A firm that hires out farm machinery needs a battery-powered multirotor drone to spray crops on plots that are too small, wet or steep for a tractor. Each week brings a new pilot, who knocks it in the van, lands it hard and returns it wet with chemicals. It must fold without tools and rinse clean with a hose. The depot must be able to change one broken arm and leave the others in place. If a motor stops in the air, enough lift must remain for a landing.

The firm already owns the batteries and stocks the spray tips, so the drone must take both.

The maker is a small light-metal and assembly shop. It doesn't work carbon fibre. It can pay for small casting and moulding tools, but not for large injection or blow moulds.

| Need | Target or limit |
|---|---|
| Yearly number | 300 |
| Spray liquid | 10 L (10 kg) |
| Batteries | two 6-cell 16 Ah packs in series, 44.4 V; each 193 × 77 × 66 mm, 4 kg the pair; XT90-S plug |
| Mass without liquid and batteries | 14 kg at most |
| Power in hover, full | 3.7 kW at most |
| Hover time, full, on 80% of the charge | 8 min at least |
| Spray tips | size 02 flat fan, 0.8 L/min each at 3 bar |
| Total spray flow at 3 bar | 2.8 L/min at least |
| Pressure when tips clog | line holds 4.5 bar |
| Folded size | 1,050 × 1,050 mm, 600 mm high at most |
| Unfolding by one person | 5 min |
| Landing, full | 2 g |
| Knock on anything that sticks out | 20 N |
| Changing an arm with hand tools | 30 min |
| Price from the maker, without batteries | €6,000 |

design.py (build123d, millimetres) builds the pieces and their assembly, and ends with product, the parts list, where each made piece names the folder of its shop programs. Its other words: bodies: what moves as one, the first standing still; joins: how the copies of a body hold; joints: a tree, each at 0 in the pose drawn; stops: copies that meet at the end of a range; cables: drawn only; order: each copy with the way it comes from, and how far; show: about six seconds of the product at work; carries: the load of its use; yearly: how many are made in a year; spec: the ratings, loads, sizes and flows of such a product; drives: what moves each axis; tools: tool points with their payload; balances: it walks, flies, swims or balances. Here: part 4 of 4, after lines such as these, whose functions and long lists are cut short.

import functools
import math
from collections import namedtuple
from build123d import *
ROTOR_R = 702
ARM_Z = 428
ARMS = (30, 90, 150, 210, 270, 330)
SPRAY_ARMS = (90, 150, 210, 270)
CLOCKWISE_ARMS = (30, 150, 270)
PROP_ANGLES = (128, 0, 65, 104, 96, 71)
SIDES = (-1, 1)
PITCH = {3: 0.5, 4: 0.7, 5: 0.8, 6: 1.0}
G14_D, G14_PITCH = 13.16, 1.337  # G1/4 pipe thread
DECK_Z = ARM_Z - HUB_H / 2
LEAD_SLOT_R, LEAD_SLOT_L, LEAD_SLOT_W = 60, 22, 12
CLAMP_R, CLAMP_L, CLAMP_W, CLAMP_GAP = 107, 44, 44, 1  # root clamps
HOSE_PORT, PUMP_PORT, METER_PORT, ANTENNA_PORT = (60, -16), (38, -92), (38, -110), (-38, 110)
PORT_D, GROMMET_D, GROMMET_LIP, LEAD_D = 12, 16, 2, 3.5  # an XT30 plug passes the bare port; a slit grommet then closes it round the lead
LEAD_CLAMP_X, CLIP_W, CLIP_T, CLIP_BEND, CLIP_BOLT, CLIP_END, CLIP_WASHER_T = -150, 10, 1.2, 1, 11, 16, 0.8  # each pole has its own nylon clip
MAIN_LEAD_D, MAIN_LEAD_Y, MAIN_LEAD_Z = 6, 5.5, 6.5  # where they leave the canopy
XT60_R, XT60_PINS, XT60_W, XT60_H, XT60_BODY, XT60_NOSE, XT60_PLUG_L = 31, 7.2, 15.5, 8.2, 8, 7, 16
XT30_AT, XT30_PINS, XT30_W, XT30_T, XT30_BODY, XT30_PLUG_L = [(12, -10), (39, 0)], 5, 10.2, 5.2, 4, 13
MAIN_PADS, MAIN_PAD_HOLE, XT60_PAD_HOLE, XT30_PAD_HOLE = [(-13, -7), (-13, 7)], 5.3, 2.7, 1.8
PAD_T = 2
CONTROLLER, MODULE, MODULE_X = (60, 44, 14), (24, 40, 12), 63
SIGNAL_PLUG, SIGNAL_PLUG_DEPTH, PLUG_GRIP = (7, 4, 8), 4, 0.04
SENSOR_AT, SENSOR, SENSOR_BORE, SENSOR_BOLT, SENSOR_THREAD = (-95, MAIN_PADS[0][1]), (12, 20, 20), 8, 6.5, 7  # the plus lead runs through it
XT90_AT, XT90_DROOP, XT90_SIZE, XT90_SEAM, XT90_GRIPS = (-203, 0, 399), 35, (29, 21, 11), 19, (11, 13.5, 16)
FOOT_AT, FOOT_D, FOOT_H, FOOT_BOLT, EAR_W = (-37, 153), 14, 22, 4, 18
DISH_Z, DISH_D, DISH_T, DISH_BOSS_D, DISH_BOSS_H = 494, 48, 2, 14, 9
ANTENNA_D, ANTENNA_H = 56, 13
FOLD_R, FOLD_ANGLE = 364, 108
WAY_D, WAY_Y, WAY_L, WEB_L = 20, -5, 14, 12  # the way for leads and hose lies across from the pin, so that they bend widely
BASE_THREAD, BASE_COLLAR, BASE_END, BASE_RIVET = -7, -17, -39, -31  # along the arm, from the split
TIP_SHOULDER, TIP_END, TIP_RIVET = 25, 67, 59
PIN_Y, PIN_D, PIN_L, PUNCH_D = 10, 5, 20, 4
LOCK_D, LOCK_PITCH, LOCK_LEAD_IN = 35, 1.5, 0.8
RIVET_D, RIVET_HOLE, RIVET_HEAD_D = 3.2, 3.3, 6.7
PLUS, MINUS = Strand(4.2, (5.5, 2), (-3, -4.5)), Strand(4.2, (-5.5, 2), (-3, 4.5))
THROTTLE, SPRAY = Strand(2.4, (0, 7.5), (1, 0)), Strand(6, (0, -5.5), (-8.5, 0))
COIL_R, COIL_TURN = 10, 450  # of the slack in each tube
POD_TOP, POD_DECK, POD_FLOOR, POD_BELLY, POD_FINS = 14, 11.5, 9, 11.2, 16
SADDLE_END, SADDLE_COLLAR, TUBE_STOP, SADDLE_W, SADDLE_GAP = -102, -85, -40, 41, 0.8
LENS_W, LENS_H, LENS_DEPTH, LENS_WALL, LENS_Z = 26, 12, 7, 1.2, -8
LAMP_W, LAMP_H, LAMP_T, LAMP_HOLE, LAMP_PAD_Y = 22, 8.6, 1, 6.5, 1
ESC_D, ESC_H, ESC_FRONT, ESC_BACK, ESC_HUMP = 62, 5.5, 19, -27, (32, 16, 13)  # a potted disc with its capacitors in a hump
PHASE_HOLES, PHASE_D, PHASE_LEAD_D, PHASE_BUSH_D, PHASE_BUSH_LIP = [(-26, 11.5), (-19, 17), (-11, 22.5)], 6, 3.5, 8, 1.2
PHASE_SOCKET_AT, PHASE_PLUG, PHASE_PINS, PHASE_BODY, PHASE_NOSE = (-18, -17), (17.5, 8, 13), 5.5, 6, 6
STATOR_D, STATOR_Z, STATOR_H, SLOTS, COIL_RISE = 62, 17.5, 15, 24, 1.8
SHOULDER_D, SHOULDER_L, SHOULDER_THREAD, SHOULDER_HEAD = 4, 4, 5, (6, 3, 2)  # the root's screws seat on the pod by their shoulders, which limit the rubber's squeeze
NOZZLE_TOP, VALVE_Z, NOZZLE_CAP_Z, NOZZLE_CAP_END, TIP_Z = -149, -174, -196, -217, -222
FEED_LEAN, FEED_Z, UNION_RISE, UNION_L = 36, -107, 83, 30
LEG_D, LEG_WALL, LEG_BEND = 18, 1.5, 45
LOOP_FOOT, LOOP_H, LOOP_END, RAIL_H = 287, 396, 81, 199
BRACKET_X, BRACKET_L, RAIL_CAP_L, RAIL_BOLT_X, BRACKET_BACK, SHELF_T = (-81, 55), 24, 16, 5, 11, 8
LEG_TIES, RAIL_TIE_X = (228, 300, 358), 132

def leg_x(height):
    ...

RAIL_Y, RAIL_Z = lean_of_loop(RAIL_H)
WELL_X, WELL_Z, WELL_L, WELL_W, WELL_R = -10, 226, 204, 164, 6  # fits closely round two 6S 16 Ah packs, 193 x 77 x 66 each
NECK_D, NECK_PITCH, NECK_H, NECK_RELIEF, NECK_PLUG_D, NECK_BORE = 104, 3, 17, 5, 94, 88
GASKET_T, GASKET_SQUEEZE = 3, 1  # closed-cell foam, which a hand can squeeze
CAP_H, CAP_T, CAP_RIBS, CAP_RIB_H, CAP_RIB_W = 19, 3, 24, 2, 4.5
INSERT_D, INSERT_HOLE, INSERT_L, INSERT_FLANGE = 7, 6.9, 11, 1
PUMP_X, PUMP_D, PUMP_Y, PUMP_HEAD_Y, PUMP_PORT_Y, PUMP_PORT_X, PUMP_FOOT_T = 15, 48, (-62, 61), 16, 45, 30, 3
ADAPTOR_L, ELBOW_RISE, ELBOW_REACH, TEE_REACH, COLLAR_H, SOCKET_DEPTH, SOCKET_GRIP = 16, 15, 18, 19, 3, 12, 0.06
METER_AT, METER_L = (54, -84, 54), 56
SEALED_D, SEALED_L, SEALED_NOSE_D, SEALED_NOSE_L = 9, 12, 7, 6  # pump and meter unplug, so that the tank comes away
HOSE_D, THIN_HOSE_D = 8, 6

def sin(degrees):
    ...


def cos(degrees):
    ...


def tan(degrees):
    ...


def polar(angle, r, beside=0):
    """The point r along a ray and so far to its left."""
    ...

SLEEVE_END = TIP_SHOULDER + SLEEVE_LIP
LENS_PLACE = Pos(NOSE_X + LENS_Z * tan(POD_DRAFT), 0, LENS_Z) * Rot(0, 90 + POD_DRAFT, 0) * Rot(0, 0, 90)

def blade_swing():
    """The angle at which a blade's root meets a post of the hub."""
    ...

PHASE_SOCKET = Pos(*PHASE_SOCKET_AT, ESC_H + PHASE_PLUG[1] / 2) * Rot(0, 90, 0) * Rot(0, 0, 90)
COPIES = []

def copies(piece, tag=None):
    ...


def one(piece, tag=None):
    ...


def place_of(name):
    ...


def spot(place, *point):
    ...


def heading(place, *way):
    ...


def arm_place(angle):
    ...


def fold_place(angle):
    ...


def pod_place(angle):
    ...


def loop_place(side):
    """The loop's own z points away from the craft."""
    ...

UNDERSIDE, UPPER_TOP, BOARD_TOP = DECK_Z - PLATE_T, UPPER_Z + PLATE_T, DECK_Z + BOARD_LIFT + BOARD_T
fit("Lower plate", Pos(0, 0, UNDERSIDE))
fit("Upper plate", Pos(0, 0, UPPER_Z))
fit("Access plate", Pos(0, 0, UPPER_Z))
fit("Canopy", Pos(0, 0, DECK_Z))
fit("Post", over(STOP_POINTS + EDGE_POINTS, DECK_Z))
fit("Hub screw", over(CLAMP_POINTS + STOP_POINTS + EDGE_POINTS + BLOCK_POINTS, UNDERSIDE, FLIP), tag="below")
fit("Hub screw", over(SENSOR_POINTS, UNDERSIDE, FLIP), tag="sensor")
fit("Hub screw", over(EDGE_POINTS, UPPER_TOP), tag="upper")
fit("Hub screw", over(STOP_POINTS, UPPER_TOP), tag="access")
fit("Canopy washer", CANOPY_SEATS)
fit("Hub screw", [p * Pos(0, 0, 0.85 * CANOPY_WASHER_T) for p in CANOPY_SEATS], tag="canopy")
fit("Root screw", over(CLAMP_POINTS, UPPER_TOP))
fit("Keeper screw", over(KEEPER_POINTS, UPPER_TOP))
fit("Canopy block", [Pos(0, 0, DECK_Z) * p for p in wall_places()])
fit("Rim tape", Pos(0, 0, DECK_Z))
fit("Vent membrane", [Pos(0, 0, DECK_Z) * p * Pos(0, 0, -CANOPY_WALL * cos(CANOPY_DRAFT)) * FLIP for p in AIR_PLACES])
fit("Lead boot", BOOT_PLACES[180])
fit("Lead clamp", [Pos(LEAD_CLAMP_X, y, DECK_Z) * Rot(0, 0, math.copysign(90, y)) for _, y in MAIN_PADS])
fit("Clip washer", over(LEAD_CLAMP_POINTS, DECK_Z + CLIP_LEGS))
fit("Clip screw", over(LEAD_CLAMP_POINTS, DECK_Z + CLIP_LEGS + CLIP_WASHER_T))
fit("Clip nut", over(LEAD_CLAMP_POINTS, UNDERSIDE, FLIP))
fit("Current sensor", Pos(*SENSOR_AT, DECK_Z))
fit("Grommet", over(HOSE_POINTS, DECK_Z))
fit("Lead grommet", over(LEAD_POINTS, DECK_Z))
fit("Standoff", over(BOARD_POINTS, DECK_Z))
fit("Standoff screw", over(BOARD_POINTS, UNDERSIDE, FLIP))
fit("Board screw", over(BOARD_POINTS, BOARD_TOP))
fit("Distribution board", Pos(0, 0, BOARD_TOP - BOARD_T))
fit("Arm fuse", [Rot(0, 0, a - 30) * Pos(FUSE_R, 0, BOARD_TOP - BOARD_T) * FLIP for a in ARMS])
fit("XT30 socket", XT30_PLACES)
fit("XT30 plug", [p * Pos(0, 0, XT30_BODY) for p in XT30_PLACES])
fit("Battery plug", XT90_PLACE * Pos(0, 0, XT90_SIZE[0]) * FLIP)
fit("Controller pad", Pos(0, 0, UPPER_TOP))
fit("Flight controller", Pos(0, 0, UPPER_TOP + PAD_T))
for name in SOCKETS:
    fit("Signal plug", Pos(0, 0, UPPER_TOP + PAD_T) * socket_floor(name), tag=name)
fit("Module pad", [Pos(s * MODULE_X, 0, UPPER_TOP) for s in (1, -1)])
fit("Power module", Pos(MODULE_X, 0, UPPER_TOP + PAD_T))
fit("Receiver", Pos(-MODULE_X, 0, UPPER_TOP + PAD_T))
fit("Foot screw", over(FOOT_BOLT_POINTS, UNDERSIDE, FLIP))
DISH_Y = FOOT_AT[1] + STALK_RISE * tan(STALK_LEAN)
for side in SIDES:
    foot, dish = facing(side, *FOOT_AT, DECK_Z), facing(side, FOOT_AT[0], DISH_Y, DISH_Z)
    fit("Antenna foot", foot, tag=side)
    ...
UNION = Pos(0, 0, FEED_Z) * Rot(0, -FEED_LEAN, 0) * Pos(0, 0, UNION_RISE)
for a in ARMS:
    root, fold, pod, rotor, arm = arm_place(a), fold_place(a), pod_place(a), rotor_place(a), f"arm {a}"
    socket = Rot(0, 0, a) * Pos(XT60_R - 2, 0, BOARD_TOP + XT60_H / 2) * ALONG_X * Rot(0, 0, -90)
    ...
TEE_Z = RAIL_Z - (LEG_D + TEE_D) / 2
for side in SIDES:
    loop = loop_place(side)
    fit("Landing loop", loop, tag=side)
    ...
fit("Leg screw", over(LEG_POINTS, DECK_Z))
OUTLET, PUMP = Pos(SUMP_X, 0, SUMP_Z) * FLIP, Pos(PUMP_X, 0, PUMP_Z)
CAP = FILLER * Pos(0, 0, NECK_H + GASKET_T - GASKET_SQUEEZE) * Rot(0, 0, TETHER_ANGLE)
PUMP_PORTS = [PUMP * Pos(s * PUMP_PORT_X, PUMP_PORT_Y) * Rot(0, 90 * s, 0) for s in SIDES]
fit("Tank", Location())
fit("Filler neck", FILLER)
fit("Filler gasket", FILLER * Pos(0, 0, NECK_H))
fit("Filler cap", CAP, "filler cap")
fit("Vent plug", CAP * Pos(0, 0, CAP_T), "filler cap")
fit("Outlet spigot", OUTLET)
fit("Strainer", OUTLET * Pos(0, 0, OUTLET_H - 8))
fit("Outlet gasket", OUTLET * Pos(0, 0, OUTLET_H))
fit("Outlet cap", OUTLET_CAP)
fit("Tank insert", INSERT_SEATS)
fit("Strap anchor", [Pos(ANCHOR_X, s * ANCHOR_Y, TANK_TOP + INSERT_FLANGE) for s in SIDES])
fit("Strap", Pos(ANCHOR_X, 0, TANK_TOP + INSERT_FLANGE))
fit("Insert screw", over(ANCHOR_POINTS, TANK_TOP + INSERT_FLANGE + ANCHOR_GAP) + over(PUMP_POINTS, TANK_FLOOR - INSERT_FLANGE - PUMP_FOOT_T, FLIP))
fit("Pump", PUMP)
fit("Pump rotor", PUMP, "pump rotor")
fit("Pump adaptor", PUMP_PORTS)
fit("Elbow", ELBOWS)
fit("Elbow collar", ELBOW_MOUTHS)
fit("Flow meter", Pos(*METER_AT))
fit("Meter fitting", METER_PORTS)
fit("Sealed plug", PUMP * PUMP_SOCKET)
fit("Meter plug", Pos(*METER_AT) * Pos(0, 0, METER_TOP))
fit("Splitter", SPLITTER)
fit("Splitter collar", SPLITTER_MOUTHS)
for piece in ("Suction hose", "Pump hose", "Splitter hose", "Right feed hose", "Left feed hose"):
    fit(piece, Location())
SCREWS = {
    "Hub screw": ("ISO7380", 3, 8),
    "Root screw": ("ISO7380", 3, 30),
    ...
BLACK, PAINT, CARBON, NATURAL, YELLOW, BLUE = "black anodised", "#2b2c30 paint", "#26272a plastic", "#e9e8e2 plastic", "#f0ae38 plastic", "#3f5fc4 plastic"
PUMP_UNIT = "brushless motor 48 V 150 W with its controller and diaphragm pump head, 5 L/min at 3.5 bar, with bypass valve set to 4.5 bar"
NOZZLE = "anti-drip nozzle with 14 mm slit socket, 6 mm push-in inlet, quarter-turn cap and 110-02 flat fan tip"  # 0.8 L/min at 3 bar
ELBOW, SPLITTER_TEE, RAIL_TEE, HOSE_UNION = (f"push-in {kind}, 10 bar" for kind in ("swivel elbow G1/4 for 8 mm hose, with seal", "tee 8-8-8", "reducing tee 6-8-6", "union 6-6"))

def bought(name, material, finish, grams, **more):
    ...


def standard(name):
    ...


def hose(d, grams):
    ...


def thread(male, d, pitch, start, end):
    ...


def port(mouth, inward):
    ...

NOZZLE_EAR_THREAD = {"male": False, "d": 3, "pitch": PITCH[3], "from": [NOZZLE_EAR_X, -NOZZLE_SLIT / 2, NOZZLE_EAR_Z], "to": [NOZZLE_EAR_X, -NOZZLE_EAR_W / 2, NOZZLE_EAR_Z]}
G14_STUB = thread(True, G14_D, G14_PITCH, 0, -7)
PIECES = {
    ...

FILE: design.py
    "Pump": bought(PUMP_UNIT, "PA6-GF30 and aluminium", "black plastic", 300, threads=[port((s * PUMP_PORT_X, PUMP_PORT_Y, 0), -s) for s in SIDES]),
    "Pump rotor": bought(PUMP_UNIT, "stainless steel and magnets", "stainless steel", 88),
    "Flow meter": bought("pulse flow meter 0.2 to 6 L/min, G1/4, 5 V", "acetal (POM)", "black plastic", 32, threads=[port((s * METER_L / 2, 0, 0), -s) for s in SIDES]),
    "Pump adaptor": bought("extension G1/4 male to G1/4 female, with seal", "brass", "nickel", 17, threads=[G14_STUB, thread(False, G14_D, G14_PITCH, ADAPTOR_L, ADAPTOR_L - 8)]),
    "Meter fitting": bought("all-metal push-in connector G1/4 for 8 mm hose, with seal", "brass", "nickel", 20, threads=[G14_STUB]),
    "Elbow": bought(ELBOW, "PBT", "black plastic", 12, threads=[thread(True, G14_D, G14_PITCH, 0, -6)]),
    "Elbow collar": bought(ELBOW, "acetal (POM)", BLUE, 0.3),
    "Splitter": bought(SPLITTER_TEE, "PBT", "black plastic", 11),
    "Splitter collar": bought(SPLITTER_TEE, "acetal (POM)", BLUE, 0.3),
    "Rail tee": bought(RAIL_TEE, "PBT", "black plastic", 9),
    "Tee collar": bought(RAIL_TEE, "acetal (POM)", BLUE, 0.2),
    "Tee inlet collar": bought(RAIL_TEE, "acetal (POM)", BLUE, 0.3),
    "Union": bought(HOSE_UNION, "PBT", "black plastic", 4),
    "Union collar": bought(HOSE_UNION, "acetal (POM)", BLUE, 0.2),
    "Suction hose": hose(HOSE_D, 4),
    "Pump hose": hose(HOSE_D, 6),
    "Splitter hose": hose(HOSE_D, 1),
    "Right feed hose": hose(HOSE_D, 16),
    "Left feed hose": hose(HOSE_D, 8),
    "Rod hose": hose(THIN_HOSE_D, 3),
    "Nozzle body": bought(NOZZLE, "PA6-GF30", "black plastic", 32, threads=[NOZZLE_EAR_THREAD]),
    "Nozzle cap": bought(NOZZLE, "acetal (POM)", "#c8262b plastic", 9),
    "Nozzle tip": bought(NOZZLE, "acetal (POM)", YELLOW, 1.3),
    "Strainer": bought("thimble strainer 24 mm, 50 mesh", "PP", "white plastic", 2),
    "Tank insert": bought("closed-end heat-set insert M4, flanged, knurled and grooved", "stainless steel 316", "stainless steel", 2.6, threads=[thread(False, 4, PITCH[4], INSERT_FLANGE, 2 - INSERT_L)]),
    "Strap": bought("hook-and-loop battery strap 30 x 700", "fabric", "black fabric", 20),
    "Cable tie": bought("cable tie 2.5 x 160, nylon, 80 N", "pa66", "black plastic", 0.3, flexible=True),
    "Tee tie": bought("cable tie 2.5 x 200, nylon, 80 N", "pa66", "black plastic", 0.4, flexible=True),
    "Shaft screw": bought("flanged button screw M6 x 10, with thread locker", "stainless steel 304", "stainless steel", 4, threads=[thread(True, 6, PITCH[6], 0, -10)]),
    "Pivot screw": bought("flanged button screw M4 x 8, with thread locker", "stainless steel 304", "stainless steel", 1.5, threads=[thread(True, 4, PITCH[4], 0, -8)]),
    "Rod screw": bought(f"socket shoulder screw {SHOULDER_D} x {SHOULDER_L}, thread M3 x {SHOULDER_THREAD}, with thread locker", "stainless steel 304", "stainless steel", 1.2,
                        threads=[thread(True, 3, PITCH[3], 0, -SHOULDER_THREAD)]),
    "Tank washer": standard("ISO7089 M5"),
    "Skid nut": standard("ISO10511 M3"),
    "Clip nut": standard("ISO10511 M4"),
    "Clip washer": standard("ISO7089 M4"),
    "Tube plug": bought("ribbed end plug for round tube 18 x 1.5", "LDPE", "black plastic", 0.9, flexible=True),
    **{piece: standard(f"{kind} M{m}x{length}") for piece, (kind, m, length) in SCREWS.items()},
}
for piece, entry in PIECES.items():
    if "bought" not in entry:
        entry["folder"] = piece.lower().replace(" ", "_")


def blades_of(a):
    return copies("Blade CW", a) + copies("Blade CCW", a)


def joined(piece, to, how, tag=None):
    return [[name, one(to, tag), how] for name in copies(piece, tag)]


JOINS = [*joined("XT60 socket", "Distribution board", "solder"), *joined("XT30 socket", "Distribution board", "solder"), *joined("Arm fuse", "Distribution board", "solder"),
         # Plugs hold by their sprung contacts, and a release collar is caught in its fitting as sold
         *[[*pair, "press"] for a, b in (("XT30 plug", "XT30 socket"), ("Elbow collar", "Elbow")) for pair in zip(copies(a), copies(b))], *joined("Splitter collar", "Splitter", "press"),
         *joined("Signal plug", "Flight controller", "press"), ["Sealed plug-1", "Pump-1", "press"], ["Meter plug-1", "Flow meter-1", "press"],
         *joined("Rim tape", "Lower plate", "glue"), *joined("Vent membrane", "Canopy", "glue"),
         *joined("Controller pad", "Access plate", "glue"), *joined("Module pad", "Access plate", "glue"), *joined("Flight controller", "Controller pad", "glue"),
         ["Power module-1", "Module pad-1", "glue"], ["Receiver-1", "Module pad-2", "glue"],
         *joined("Filler neck", "Tank", "weld"), *joined("Outlet spigot", "Tank", "weld"),  # spin-welded
         *joined("Tank insert", "Tank", "press"),  # melted in, so that their bosses fill knurl and grooves
         *joined("Vent plug", "Filler cap", "snap"),
         *[["Strap-1", anchor, "tie"] for anchor in copies("Strap anchor")],  # looped under both and closed on itself
         # Each hose is gripped by the toothed collet of its fitting
         *[[f"{run} hose-1", end, "press"] for run, ends in {"Suction": ("Elbow-1", "Meter fitting-2"), "Pump": ("Meter fitting-1", "Elbow-2"), "Splitter": ("Elbow-3", "Splitter-1"),
                                                           "Right feed": ("Splitter-1", "Rail tee-1"), "Left feed": ("Splitter-1", "Rail tee-2")}.items() for end in ends]]
for a in ARMS:
    for pair in (("XT60 plug", "XT60 socket", "press"), ("Inner tube", "Lower clamp", "clamp"), ("Inner tube", "Upper clamp", "clamp"), ("Arm boot", "Inner tube", "press"),
                 ("Spray arm bung", "Inner tube", "press"), ("Front arm bung", "Inner tube", "press"),
                 ("Fold base", "Inner tube", "glue"), ("Fold tip", "Outer tube", "glue"), ("Fold pin", "Fold base", "press"), ("Outer tube", "Pod top", "clamp"),
                 ("Outer tube", "Pod bottom", "clamp"), ("Speed controller", "Pod bottom", "glue"), ("Phase plug", "Speed controller", "press"),
                 ("Lamp board", "Pod bottom", "glue"), ("Lamp lens", "Pod bottom", "glue"),
                 ("Stator", "Stator carrier", "glue"), ("Motor shaft", "Bell cap", "press"), ("Magnet ring", "Bell cap", "glue"),
                 ("Bearing outer ring", "Stator carrier", "press"),  # against a shoulder, with retaining compound for when the carrier is hot
                 ("Bearing inner ring", "Motor shaft", "press"),  # a push fit between the shim and the shaft's screw
                 ("Drop rod", "Rod root", "snap"), ("Nozzle body", "Drop rod", "clamp"), ("Rod hose", "Nozzle body", "press"), ("Rod hose", "Union", "press"),
                 ("Union collar", "Union", "press")):
        JOINS += joined(*pair, a)
    JOINS += [[liner, one(half, a), "glue"] for liner, half in zip(copies("Fold liner", a), ("Fold base", "Fold tip"))]
    JOINS += [[blade, bush, "overmould"] for blade, bush in zip(blades_of(a), copies("Blade bush", a))]
for side in SIDES:
    for pair in (("Antenna stalk", "Antenna foot", "glue"), ("Antenna dish", "Antenna stalk", "glue"), ("Mast pin", "Antenna stalk", "press"), ("Tube plug", "Landing loop", "press"),
                 ("Tank rail", "Landing loop", "weld"),  # TIG
                 ("Leg block", "Landing loop", "clamp"), ("Leg cap", "Landing loop", "clamp"), ("Tank bracket", "Tank rail", "clamp"), ("Rail cap", "Tank rail", "clamp"),
                 ("Tee collar", "Rail tee", "press"), ("Tee inlet collar", "Rail tee", "press"), ("Tee tie", "Rail tee", "tie"), ("Tee tie", "Tank rail", "tie")):
        JOINS += joined(*pair, side)
    JOINS += [[tie, one("Tank rail" if k % 4 == 3 else "Landing loop", side), "tie"] for k, tie in enumerate(copies("Cable tie", side))]

# ---------------------------------------------------------------- Motion

Z_WAY = (0, 0, 1)
LOCK_TRAVEL = TIP_RIVET - RIVET_HEAD_D / 2 - SLEEVE_END  # back to the rivet, where the O-ring drops into the thread's relief and parks the sleeve
LOCK_TURN, CAP_TURN = 360 * (BASE_THREAD - BASE_COLLAR) / LOCK_PITCH, 360 * (CAP_H - CAP_T - GASKET_T + GASKET_SQUEEZE) / NECK_PITCH
SPIN = {a: -1 if a in CLOCKWISE_ARMS else 1 for a in ARMS}
ACROSS = {a: (a - angle) % 180 - 90 for a, angle in zip(ARMS, PROP_ANGLES)}  # turns a propeller square to its arm


def folded_blades(a):
    first = 90 if sin(PROP_ANGLES[ARMS.index(a)] + ACROSS[a] - a) > 0 else -90
    return {f"blade {a}/1": first, f"blade {a}/2": -first}


JOINTS = [{"name": "pump", "type": "hinge", "on": "frame", "moves": "pump rotor", "at": PUMP.position, "axis": (0, 1, 0)},
          {"name": "filler cap", "type": "screw", "on": "frame", "moves": "filler cap", "at": CAP.position, "axis": heading(CAP, *Z_WAY), "pitch": NECK_PITCH,
           "range": [0, CAP_TURN], "comes_out": True}]
STOPS = []
for a in ARMS:
    fold, neighbour = fold_place(a), (a + 360 // len(ARMS)) % 360
    JOINTS += [{"name": f"fold {a}", "type": "hinge", "on": "frame", "moves": f"arm {a}", "at": spot(fold, 0, PIN_Y, 0), "axis": Z_WAY, "range": [0, FOLD_ANGLE],
                "holds_by": [one("Fold pin", a), one("Fold tip", a)],
                "after": {f"lock {a}.slide": LOCK_TRAVEL, f"rotor {a}": ACROSS[a], f"rotor {neighbour}": ACROSS[neighbour], **folded_blades(a)}},
               # The sleeve turns and slides on the outer arm. Its first seven turns are in the thread of the base, across the fold
               {"name": f"lock {a}", "type": "turn-slide", "on": f"arm {a}", "moves": f"sleeve {a}", "at": fold.position, "axis": heading(fold, *Z_WAY), "range": [0, LOCK_TRAVEL]},
               {"name": f"rotor {a}", "type": "hinge", "on": f"arm {a}", "moves": f"rotor {a}", "at": pod_place(a).position, "axis": Z_WAY}]
    JOINTS += [{"name": f"blade {a}/{k}", "type": "hinge", "on": f"rotor {a}", "moves": f"blade {a}/{k}", "at": place_of(blade).position, "axis": Z_WAY,
                "range": [-blade_swing(), blade_swing()], "holds_by": [washer, blade]} for k, blade, washer in zip((1, 2), blades_of(a), copies("Blade washer", a))]
    STOPS += [{"joint": f"fold {a}", "at": at, "between": [one("Fold tip", a), one("Fold base", a)]} for at in (0, FOLD_ANGLE)]
    STOPS += [{"joint": f"lock {a}.slide", "at": at, "between": [one("Lock sleeve", a), stop]} for at, stop in ((0, one("Fold tip", a)), (LOCK_TRAVEL, copies("Rivet", a)[-1]))]

# A 180 KV motor gives 0.053 N m an ampere: 25 A rated, 60 A at its peak, 6500 rpm at most; hover asks 1.27 N m
DRIVES = [{"joint": f"rotor {a}", "by": [one("Stator", a), one("Magnet ring", a)], "rated": 1.3, "peak": 3.2, "speed": 39000} for a in ARMS]
DRIVES += [{"joint": "pump", "by": ["Pump-1", "Pump rotor-1"], "rated": 0.15, "peak": 0.3, "speed": 21000}]

SHOW = [{"move": {**{f"rotor {a}": SPIN[a] * 1800 + ACROSS[a] for a in ARMS}, "pump": 1800}, "seconds": 3, "steady": True},
        {"move": {**{k: v for a in ARMS for k, v in folded_blades(a).items()}, **{f"lock {a}.turn": LOCK_TURN for a in ARMS},
                  **{f"lock {a}.slide": BASE_THREAD - BASE_COLLAR for a in ARMS}}, "seconds": 1.2},
        {"move": {f"lock {a}.slide": LOCK_TRAVEL for a in ARMS}, "seconds": 0.4},
        {"move": {f"fold {a}": FOLD_ANGLE for a in ARMS}, "seconds": 1.8}]

# ---------------------------------------------------------------- Cables and hoses
# 44.4 V rail: a 12S 16 Ah battery (two 6S packs on their series lead, with their own protection; not fitted) on the XT90-S plug. Pulling the plug cuts all drives.
#   Two 8 AWG leads reach the distribution board, which bears 180 A. The plus lead runs through the Hall sensor, whose three-core lead goes to the flight controller.
#   Hover with a full tank takes 82 A. By that sensor the flight controller holds the sum to the plug's ratings: 90 A lasting, and 180 A for ten seconds, which lifts 1.7 g.
#   On a dead motor it lifts that limit until touchdown and begins the descent itself.
#   Each motor: an XT60 socket and two 12 AWG leads (14 A in hover, 60 A peak) to the 80 A controller in its pod; three 14 AWG phase leads (25 A, 60 A peak) plug into that.
#   Each arm has a 60 A fuse under the distribution board, against a short in its leads. It bears the motor's peak, which the controller limits.
#   Pump: a 5 A fuse, an XT30 socket, 2.5 A, and a three-core cable with a sealed plug, which also carries the flight controller's pulse.
#     The pulse core passes the XT30 plug by, and has its own plug in the flight controller.
#     When tips clog, the pump's bypass valve holds the line to 4.5 bar.
# 5 V rail: the power module, behind a 2 A fuse on the second XT30 socket, gives 3 A. It feeds the flight controller, and through it the receiver, both antennas,
#   the current sensor and the flow meter, whose plug is smaller than the pump's. A two-core lead takes the throttle pulse to each speed controller, whose own 5 V output lights the pod's lamp.
# The rotors have no brakes or encoders: their controllers read the rotor's place from the phase currents.


def run(body, d, corners, place=Location()):
    """Points and directions along a line whose corners are rounded to a little over three diameters."""
    corners = [spot(place, *c) for c in corners]
    ways = [(b - a).normalized() for a, b in zip(corners, corners[1:])]
    points = [(corners[0], ways[0])]
    for corner, before, after in zip(corners[1:], ways, ways[1:]):
        back = 3.2 * d * tan(before.get_angle(after) / 2)
        points += [(corner - before * back, before), (corner + after * back, after)]
    return [[body, point, way] for point, way in points + [(corners[-1], ways[-1])]]


def cable(d, finish, *runs):
    return {"d": d, "finish": finish, "through": [point for part in runs for point in part]}


def lead(d, finish, corners, body="frame", place=Location()):
    return cable(d, finish, run(body, d, corners, place))


def slack(body, place, start, end, before, after, turn, steps=16):
    """A loose coil inside a tube, from one place (y, z) to another. Folded, the hose needs 35 more and its two coils hold 43; a lead needs 25, and has 35."""
    (r0, a0), (r1, a1) = ((math.hypot(y, z), math.degrees(math.atan2(z, y))) for y, z in (before, after))
    turn += (a1 - a0 - turn + 180) % 360 - 180

    def at(share):
        swell = sin(90 * min(1, 5 * share, 5 - 5 * share)) ** 2
        straight = r0 if share < 0.5 else r1
        return spot(place, start + share * (end - start), *polar(a0 + turn * (share - sin(360 * share) / math.tau), straight + swell * (COIL_R - straight)))
    return [[body, at(k / steps), (at((k + 0.01) / steps) - at((k - 0.01) / steps)).normalized()] for k in range(1, steps)]


def down_the_arm(a, strand, finish, start, end):
    """From the hub through the bung and the fold to the pod."""
    (d, ends, fold), root, arm = strand, arm_place(a), f"arm {a}"
    inner, outer = (CLAMP_R + 5, FOLD_R + BASE_END), (FOLD_R + TIP_END, ROTOR_R + SADDLE_END + 15)
    return cable(d, finish, run("frame", d, [*start, (inner[0], *ends)], root), slack("frame", root, *inner, ends, fold, -COIL_TURN),
                 run("frame", d, [(inner[1], *fold), (FOLD_R - WAY_L, *fold)], root), run(arm, d, [(FOLD_R + WAY_L, *fold), (outer[0], *fold)], root),
                 slack(arm, root, *outer, fold, ends, COIL_TURN), run(arm, d, [(outer[1] - ROTOR_R, *ends), *end], pod_place(a)))


def from_socket(name, straight):
    """The back of a plug in the flight controller, and a corner so far out from it."""
    return [spot(place_of(one("Signal plug", name)), 0, 0, SIGNAL_PLUG[2] + out) for out in (0, straight)]


def from_sealed_plug(name, straight):
    return [spot(place_of(name), 0, 0, SEALED_L + out) for out in (0, straight)]


def phase_lead(a, x, y):
    """From the stator down through its bush, and half round the hump to the plug."""
    pod, z, back = pod_place(a), PHASE_SOCKET.position.Z - POD_FLOOR, PHASE_SOCKET_AT[0] + PHASE_BODY + PHASE_PLUG[2]
    half_turn = [[f"arm {a}", spot(pod, back + y * sin(turn), y * cos(turn), z), heading(pod, cos(turn), -sin(turn), 0)] for turn in (45, 90, 135, 180)]
    return cable(PHASE_LEAD_D, DARK, run(f"arm {a}", PHASE_LEAD_D, [(x, y, STATOR_Z - COIL_RISE), (x, y, z), (back, y, z)], pod), half_turn)


RED, DARK, CLEAR_HOSE = "#c8262b rubber", "black rubber", "#e4e4dc plastic"
PLUG_END, PLUG_Z = XT60_R + XT60_BODY + XT60_PLUG_L, BOARD_TOP + XT60_H / 2 - ARM_Z
SIGNAL_Z, XT30_TOP = UPPER_TOP + PAD_T + CONTROLLER[2] / 2, BOARD_TOP + XT30_BODY + XT30_PLUG_L
CABLES = []
for a in ARMS:
    for strand, y, finish in ((PLUS, XT60_PINS / 2, RED), (MINUS, -XT60_PINS / 2, DARK)):
        CABLES += [down_the_arm(a, strand, finish, [(PLUG_END, y, PLUG_Z), (60, y, PLUG_Z), (78, *strand.at_ends)], [(-60, *strand.at_ends), (-36, y, -3), (ESC_BACK, y, -3)])]
    high = THROTTLE.at_ends[1]
    down = [*[spot(arm_place(a).inverse(), *c) for c in from_socket(a, 5)], (LEAD_SLOT_R + 4, 0, SIGNAL_Z - ARM_Z), (LEAD_SLOT_R + 4, 0, high)]
    CABLES += [down_the_arm(a, THROTTLE, "white rubber", down, [(-50, 0, high), (-34, 0, 1), (ESC_BACK, 0, 1)])]
    CABLES += [phase_lead(a, x, y) for x, y in PHASE_HOLES]
    CABLES += [lead(1.6, RED, [(ESC_FRONT, 0, LENS_Z + 1), spot(LENS_PLACE, 0, LAMP_PAD_Y, 0)], f"arm {a}", pod_place(a))]
for a in SPRAY_ARMS:  # a thin hose from a rail's tee along the rail and up a leg, into the hub and down the arm; listed among the cables
    side, end = (1 if a < 180 else -1), (1 if a % 180 == 90 else -1)
    behind, low = -(LEG_D + THIN_HOSE_D) / 2, SPRAY.at_ends[1]

    def on_loop(x, height):
        return spot(loop_place(side), -side * end * x, height, behind)
    clamp_x = abs(BRACKET_X[end > 0])
    inlet = polar(a, *HOSE_PORT)
    outside = [(end * (TEE_REACH + COLLAR_H), side * RAIL_Y, TEE_Z), (end * 28, side * RAIL_Y, TEE_Z), (end * 44, side * RAIL_Y, TEE_Z - 7), (end * (clamp_x + 16), side * (RAIL_Y - 2), TEE_Z - 7),
               on_loop(RAIL_TIE_X - 12, RAIL_H), on_loop(leg_x(RAIL_H), RAIL_H), on_loop(leg_x(LEG_TIES[-1] + 22), LEG_TIES[-1] + 22), (*inlet, UNDERSIDE - 24), (*inlet, ARM_Z + low + 3)]
    to_arm = arm_place(a).inverse()
    exit_x = (FEED_Z - low) * tan(FEED_LEAN)
    CABLES += [down_the_arm(a, SPRAY, CLEAR_HOSE, [*[spot(to_arm, *c) for c in outside], (94, 0, low)], [(exit_x, 0, low), spot(UNION, 0, 0, UNION_L / 2 + COLLAR_H)])]
for (x, y), finish in zip(MAIN_PADS, (RED, DARK)):
    sensed, clipped, out, s = DECK_Z + SENSOR[2] / 2, DECK_Z + CLIP_T + MAIN_LEAD_D / 2, DECK_Z + MAIN_LEAD_Z, math.copysign(MAIN_LEAD_Y, y)
    CABLES += [lead(MAIN_LEAD_D, finish, [(x, y, BOARD_TOP), (x, y, 438), (-48, y, 438), (-80, y, sensed), (-112, y, sensed), (LEAD_CLAMP_X + 10, y, clipped), (LEAD_CLAMP_X - 8, y, clipped),
                                          (-172, s, out), (-188, s, out), (XT90_AT[0], s, XT90_AT[2])])]
for side, name in zip(SIDES, ("right antenna", "left antenna")):  # down the stalk and in through the lower plate, so that the canopy lifts off alone
    x, z, port_at, slot = FOOT_AT[0], DISH_Z + DISH_T + 5, (ANTENNA_PORT[0], side * ANTENNA_PORT[1]), (-3.7, side * 55)
    CABLES += [lead(LEAD_D, DARK, [(x + ANTENNA_D / 2 - 0.5, side * DISH_Y, z), (x + 42, side * DISH_Y, z), (x + 36, side * DISH_Y, z - 24), (x, side * (DISH_Y - 2), z - 36),
                                   (x, side * (FOOT_AT[1] + 13), 430), (x, side * (FOOT_AT[1] + 13), UNDERSIDE - 14), (*port_at, UNDERSIDE - 14), (*port_at, 437), (-32, side * 66, 437),
                                   (*slot, 437), (*slot, SIGNAL_Z), *from_socket(name, 10)[::-1]])]
PULSE_TURN, SENSOR_TURN = from_socket("pump", 6)[1], from_socket("current", 8)[1]
PUMP_LEAD_Z, PULSE_BRANCH = 445, 26  # the pump's cable crosses the hub at this height, and so far along it the pulse core enters its jacket
PUMP_LEAD = run("frame", LEAD_D, [(*XT30_AT[0], XT30_TOP), (*XT30_AT[0], PUMP_LEAD_Z), (*PUMP_PORT, PUMP_LEAD_Z), (*PUMP_PORT, 385), (66, -160, 290), (70, -172, 232), (70, -172, 178),
                                  (25, -140, 156), (-50, -88, 108), *from_sealed_plug("Sealed plug-1", 22)[::-1]])
PULSE_JOIN = [Vector(*XT30_AT[0], PUMP_LEAD_Z) + (Vector(PUMP_PORT) - Vector(XT30_AT[0])).normalized() * along for along in (PULSE_BRANCH, PULSE_BRANCH + 10)]
CABLES += [lead(LEAD_D, RED, [(*XT30_AT[1], XT30_TOP), (*XT30_AT[1], SIGNAL_Z), (MODULE_X - MODULE[0] / 2, 0, SIGNAL_Z)]),
           *[lead(2.4, DARK, from_socket(name, MODULE_X - (MODULE[0] + CONTROLLER[0]) / 2 - SIGNAL_PLUG[2] + SIGNAL_PLUG_DEPTH)) for name in ("power", "receiver")],
           lead(2.4, DARK, [*from_socket("current", 8), (SENSOR_TURN.X, SENSOR_TURN.Y, 444), (SENSOR_AT[0], SENSOR_TURN.Y, 444), (SENSOR_AT[0], SENSOR_TURN.Y, DECK_Z + SENSOR[2])]),
           cable(1.6, "white rubber", run("frame", 1.6, [*from_socket("pump", 6), (PULSE_TURN.X, PULSE_TURN.Y, PUMP_LEAD_Z), *PULSE_JOIN]), PUMP_LEAD[3:]),
           cable(LEAD_D, DARK, PUMP_LEAD),
           lead(LEAD_D, DARK, [*from_socket("meter", 10), (3.7, -55, SIGNAL_Z), (3.7, -55, 437), (28, -64, 437), (*METER_PORT, 437), (*METER_PORT, 385), (70, -145, 315), (104, -170, 232),
                               (102, -168, 185), (62, -104, 115), *from_sealed_plug("Meter plug-1", 11)[::-1]])]

# ---------------------------------------------------------------- Order of assembly

DOWN_WAY = (0, 0, -1)


def put(names, way=Z_WAY, travel=40):
    return [{"put": [names] if isinstance(names, str) else names, "from": way, "travel": travel}]


def along_axes(names, travel=35, sense=1):
    """Each copy comes in along its own z; those that come from one side share a step."""
    steps = {}
    for name in names:
        steps.setdefault(tuple(round(v * sense, 6) for v in heading(place_of(name), *Z_WAY)), []).append(name)
    return [step for way, batch in steps.items() for step in put(batch, way, travel)]


def laid_in(names, how):
    return [{"put": [name], "in_place": how} for name in names]


def group(name, *steps):
    return [{"group": name, "steps": [step for part in steps for step in part]}]


def arm_steps(a):
    def of(piece):
        return copies(piece, a)
    out = heading(arm_place(a), 1, 0, 0)
    outer, inner = of("Bearing outer ring"), of("Bearing inner ring")
    steps = group(f"bell {a}", put(of("Bell cap")), put(of("Motor shaft")), put(of("Magnet ring"), DOWN_WAY), put(of("Shaft shim"), DOWN_WAY))
    steps += group(f"deck {a}", put(of("Pod top")), put(of("Phase bush")))
    # The carrier's foot is screwed to the nest. The shaft is pressed into the upper bearing against a tube anvil, which reaches its inner ring through the empty lower seat.
    # The lower bearing follows under a flat punch on both its rings, with an anvil on the shaft's head, so that no press loads the balls.
    steps += group(f"motor {a}", put(of("Stator carrier")), put([outer[1], inner[1]]), put(of("Stator")), put(f"@bell {a}"), put([outer[0], inner[0]], DOWN_WAY),
                   along_axes(of("Shaft screw")), put(f"@deck {a}", DOWN_WAY), along_axes(of("Carrier screw")))
    steps += group(f"belly {a}", put(of("Pod bottom")), put(of("Speed controller")), along_axes(of("Phase plug"), 8), put(of("Pod gasket")),
                   along_axes(of("Lamp board")), along_axes(of("Lamp lens")))
    steps += group(f"tip {a}", put(of("Fold tip")), put(of("Fold liner")[1], -out), put(of("Drag ring"), out, 60))
    steps += group(f"arm {a}", put(of("Fold base")), put(of("Fold liner")[0], out), put(f"@tip {a}", out), along_axes(of("Fold pin"), sense=-1), put(of("Lock sleeve"), out, 90),
                   put(of("Inner tube"), -out), put(of("Outer tube"), out, 50), along_axes(of("Rivet")), put(of("Arm boot"), -out, 120),
                   put(of("Spray arm bung") + of("Front arm bung"), -out),
                   put(f"@motor {a}"), put(f"@belly {a}", DOWN_WAY), along_axes(of("Saddle screw") + of("Nose screw") + of("Side screw")))
    return steps + put(f"@arm {a}", Z_WAY, 60) + along_axes(of("XT60 plug"), 9)


def nozzle_steps(a):
    def of(piece):
        return copies(piece, a)
    return (put(of("Rod root"), DOWN_WAY) + along_axes(of("Rod screw"), 80) + put(of("Drop rod"), DOWN_WAY) + put(of("Union") + of("Union collar"), DOWN_WAY)
            + laid_in(of("Rod hose"), "threaded") + put(of("Nozzle body") + of("Nozzle cap") + of("Nozzle tip"), DOWN_WAY) + along_axes(of("Nozzle screw"), 15))


def propeller_steps(a):
    def of(piece):
        return copies(piece, a)
    washers, blades = of("Blade washer"), [f"blade {a}/{k}" for k in (1, 2)]
    steps = [step for name, blade, bush in zip(blades, blades_of(a), of("Blade bush")) for step in group(name, put(bush), put(blade))]
    stack = (of("Bell cover"), of("Prop hub"), of("Blade cushion"), washers[:2], *[f"@{name}" for name in blades], washers[2:], of("Hub plate"), of("Prop screw") + of("Pivot screw"))
    return steps + [step for names in stack for step in put(names)]


def mast_steps(side):
    def of(piece):
        return copies(piece, side)
    lean = heading(place_of(of("Antenna stalk")[0]), *Z_WAY)
    return group(f"mast {side}", put(of("Antenna foot")), put(of("Antenna stalk"), lean), put(of("Antenna dish"), lean), along_axes(of("Mast pin"), 15),
                 put(of("Antenna")), along_axes(of("Antenna screw"), 15)) + put(f"@mast {side}")


def loop_steps(side):
    away = (0, side, 0)
    halves = copies("Skid sleeve", side)
    rail = {"put": copies("Tank rail", side), "path": [heading(loop_place(side), 0, -45, 0), heading(loop_place(side), 0, 0, 40)]}  # slid up between the legs
    return (group(f"loop {side}", put(copies("Landing loop", side)), [rail], along_axes(copies("Tube plug", side), 15), along_axes(halves), along_axes(copies("Skid bolt", side)), along_axes(copies("Skid nut", side)))
            + put(f"@loop {side}", away, 80) + put(copies("Leg cap", side), away) + along_axes(copies("Cap screw", (side, "leg")))
            + put(copies("Tank bracket", side), (0, -side, 0)) + put(copies("Rail cap", side), away) + along_axes(copies("Cap screw", (side, "rail"))))


ORDER = put("Lower plate-1") + put("Rim tape-1")
ORDER += put(copies("Lower clamp") + copies("Post") + copies("Canopy block") + copies("Standoff") + copies("Grommet") + copies("Lead grommet"))
ORDER += along_axes(copies("Hub screw", "below") + copies("Standoff screw")) + put(copies("Leg block"), DOWN_WAY) + along_axes(copies("Leg screw"))
ORDER += group("board", put("Distribution board-1"), put(copies("XT60 socket") + copies("XT30 socket")), put(copies("Arm fuse"), DOWN_WAY)) + put("@board", Z_WAY, 50) + along_axes(copies("Board screw"))
ORDER += put("Current sensor-1") + along_axes(copies("Hub screw", "sensor")) + put(copies("Lead clamp") + ["Lead boot-1"])
ORDER += [step for piece in ("Clip washer", "Clip screw", "Clip nut") for step in along_axes(copies(piece))]
ORDER += [step for a in ARMS for step in arm_steps(a)] + put(copies("XT30 plug"))
ORDER += put(copies("Upper clamp")) + along_axes(copies("Pinch screw")) + put("Upper plate-1") + along_axes(copies("Root screw") + copies("Keeper screw") + copies("Hub screw", "upper"))
ORDER += put("Access plate-1") + along_axes(copies("Hub screw", "access")) + put(copies("Controller pad") + copies("Module pad")) + put(["Flight controller-1", "Power module-1", "Receiver-1"])
ORDER += along_axes(copies("Signal plug"), 6) + group("canopy", put("Canopy-1"), along_axes(copies("Vent membrane"), 15))
ORDER += put("@canopy", Z_WAY, 100) + along_axes(copies("Canopy washer"), 15) + along_axes(copies("Hub screw", "canopy"), 15) + put("Battery plug-1", (-1, 0, 0))
ORDER += mast_steps(-1) + mast_steps(1) + along_axes(copies("Foot screw"))

ORDER += group("tank", put("Tank-1"), along_axes(copies("Filler neck") + copies("Outlet spigot") + copies("Tank bush"), 45), along_axes(copies("Tank insert")),
               put(copies("Strap anchor")), put(["Pump-1", "Pump rotor-1"], DOWN_WAY), along_axes(copies("Insert screw")), laid_in(["Strap-1"], "threaded"),
               *[along_axes([f"{piece}-1"]) for piece in ("Strainer", "Outlet gasket", "Outlet cap", "Filler gasket", "Filler cap", "Vent plug")], along_axes(copies("Pump adaptor")),
               *[put([elbow, collar], heading(place_of(elbow), *Z_WAY), 10) for elbow, collar in zip(copies("Elbow"), copies("Elbow collar"))])
ORDER += loop_steps(-1) + loop_steps(1) + put("@tank", (1, 0, 0), 500) + put(copies("Tank washer")) + along_axes(copies("Tank bolt"), 50)
ORDER += group("meter", put("Flow meter-1"), along_axes(copies("Meter fitting"))) + put("@meter", (0, -1, 0)) + along_axes(["Sealed plug-1", "Meter plug-1"], 10)
ORDER += put("Splitter hose-1", (0, 1, 0), 15) + put(["Splitter-1", *copies("Splitter collar")], (0, 1, 0), 15)
ORDER += [step for side in SIDES for step in put(copies("Rail tee", side) + copies("Tee collar", side) + copies("Tee inlet collar", side), DOWN_WAY)]
ORDER += laid_in(["Suction hose-1", "Pump hose-1", "Right feed hose-1", "Left feed hose-1"], "threaded") + laid_in(copies("Cable tie") + copies("Tee tie"), "tied")
ORDER += [step for a in SPRAY_ARMS for step in nozzle_steps(a)] + [step for a in ARMS for step in propeller_steps(a)]

product = {
    "name": "Six-rotor 10 litre crop spraying drone",
    "yearly": 300,
    "pieces": PIECES,
    "bodies": {body: [c["name"] for c in COPIES if c["body"] == body] for body in dict.fromkeys(c["body"] for c in COPIES)},
    "joins": JOINS,
    "joints": JOINTS,
    "stops": STOPS,
    "drives": DRIVES,
    "tools": [{"on": "Tank-1", "at": [WELL_X, 0, WELL_Z], "payload_kg": 14}],  # 10 kg of liquid and a 4 kg battery
    "carries": [{"on": ["Tank-1"], "newtons": 140}],
    "balances": True,
    "cables": CABLES,
    "order": ORDER,
    "show": SHOW,
    "spec": {"grams": 11600,
             "volts": 44.4, "watts": 3700,
             "loads": [{"on": "Pod top-1", "newtons": 110, "way": Z_WAY}],  # a rotor's full thrust
             "flows": [{"of": "water", "bar": 4.5, "bore": 3, "in": spot(PUMP_PORTS[1], 0, 0, 2), "out": place_of("Rail tee-1").position},
                       {"of": "water", "bar": 4.5, "bore": 1, "in": place_of("Union-1").position, "out": spot(place_of("Nozzle tip-1"), 0, 0, TIP_Z + 3)}]},
}
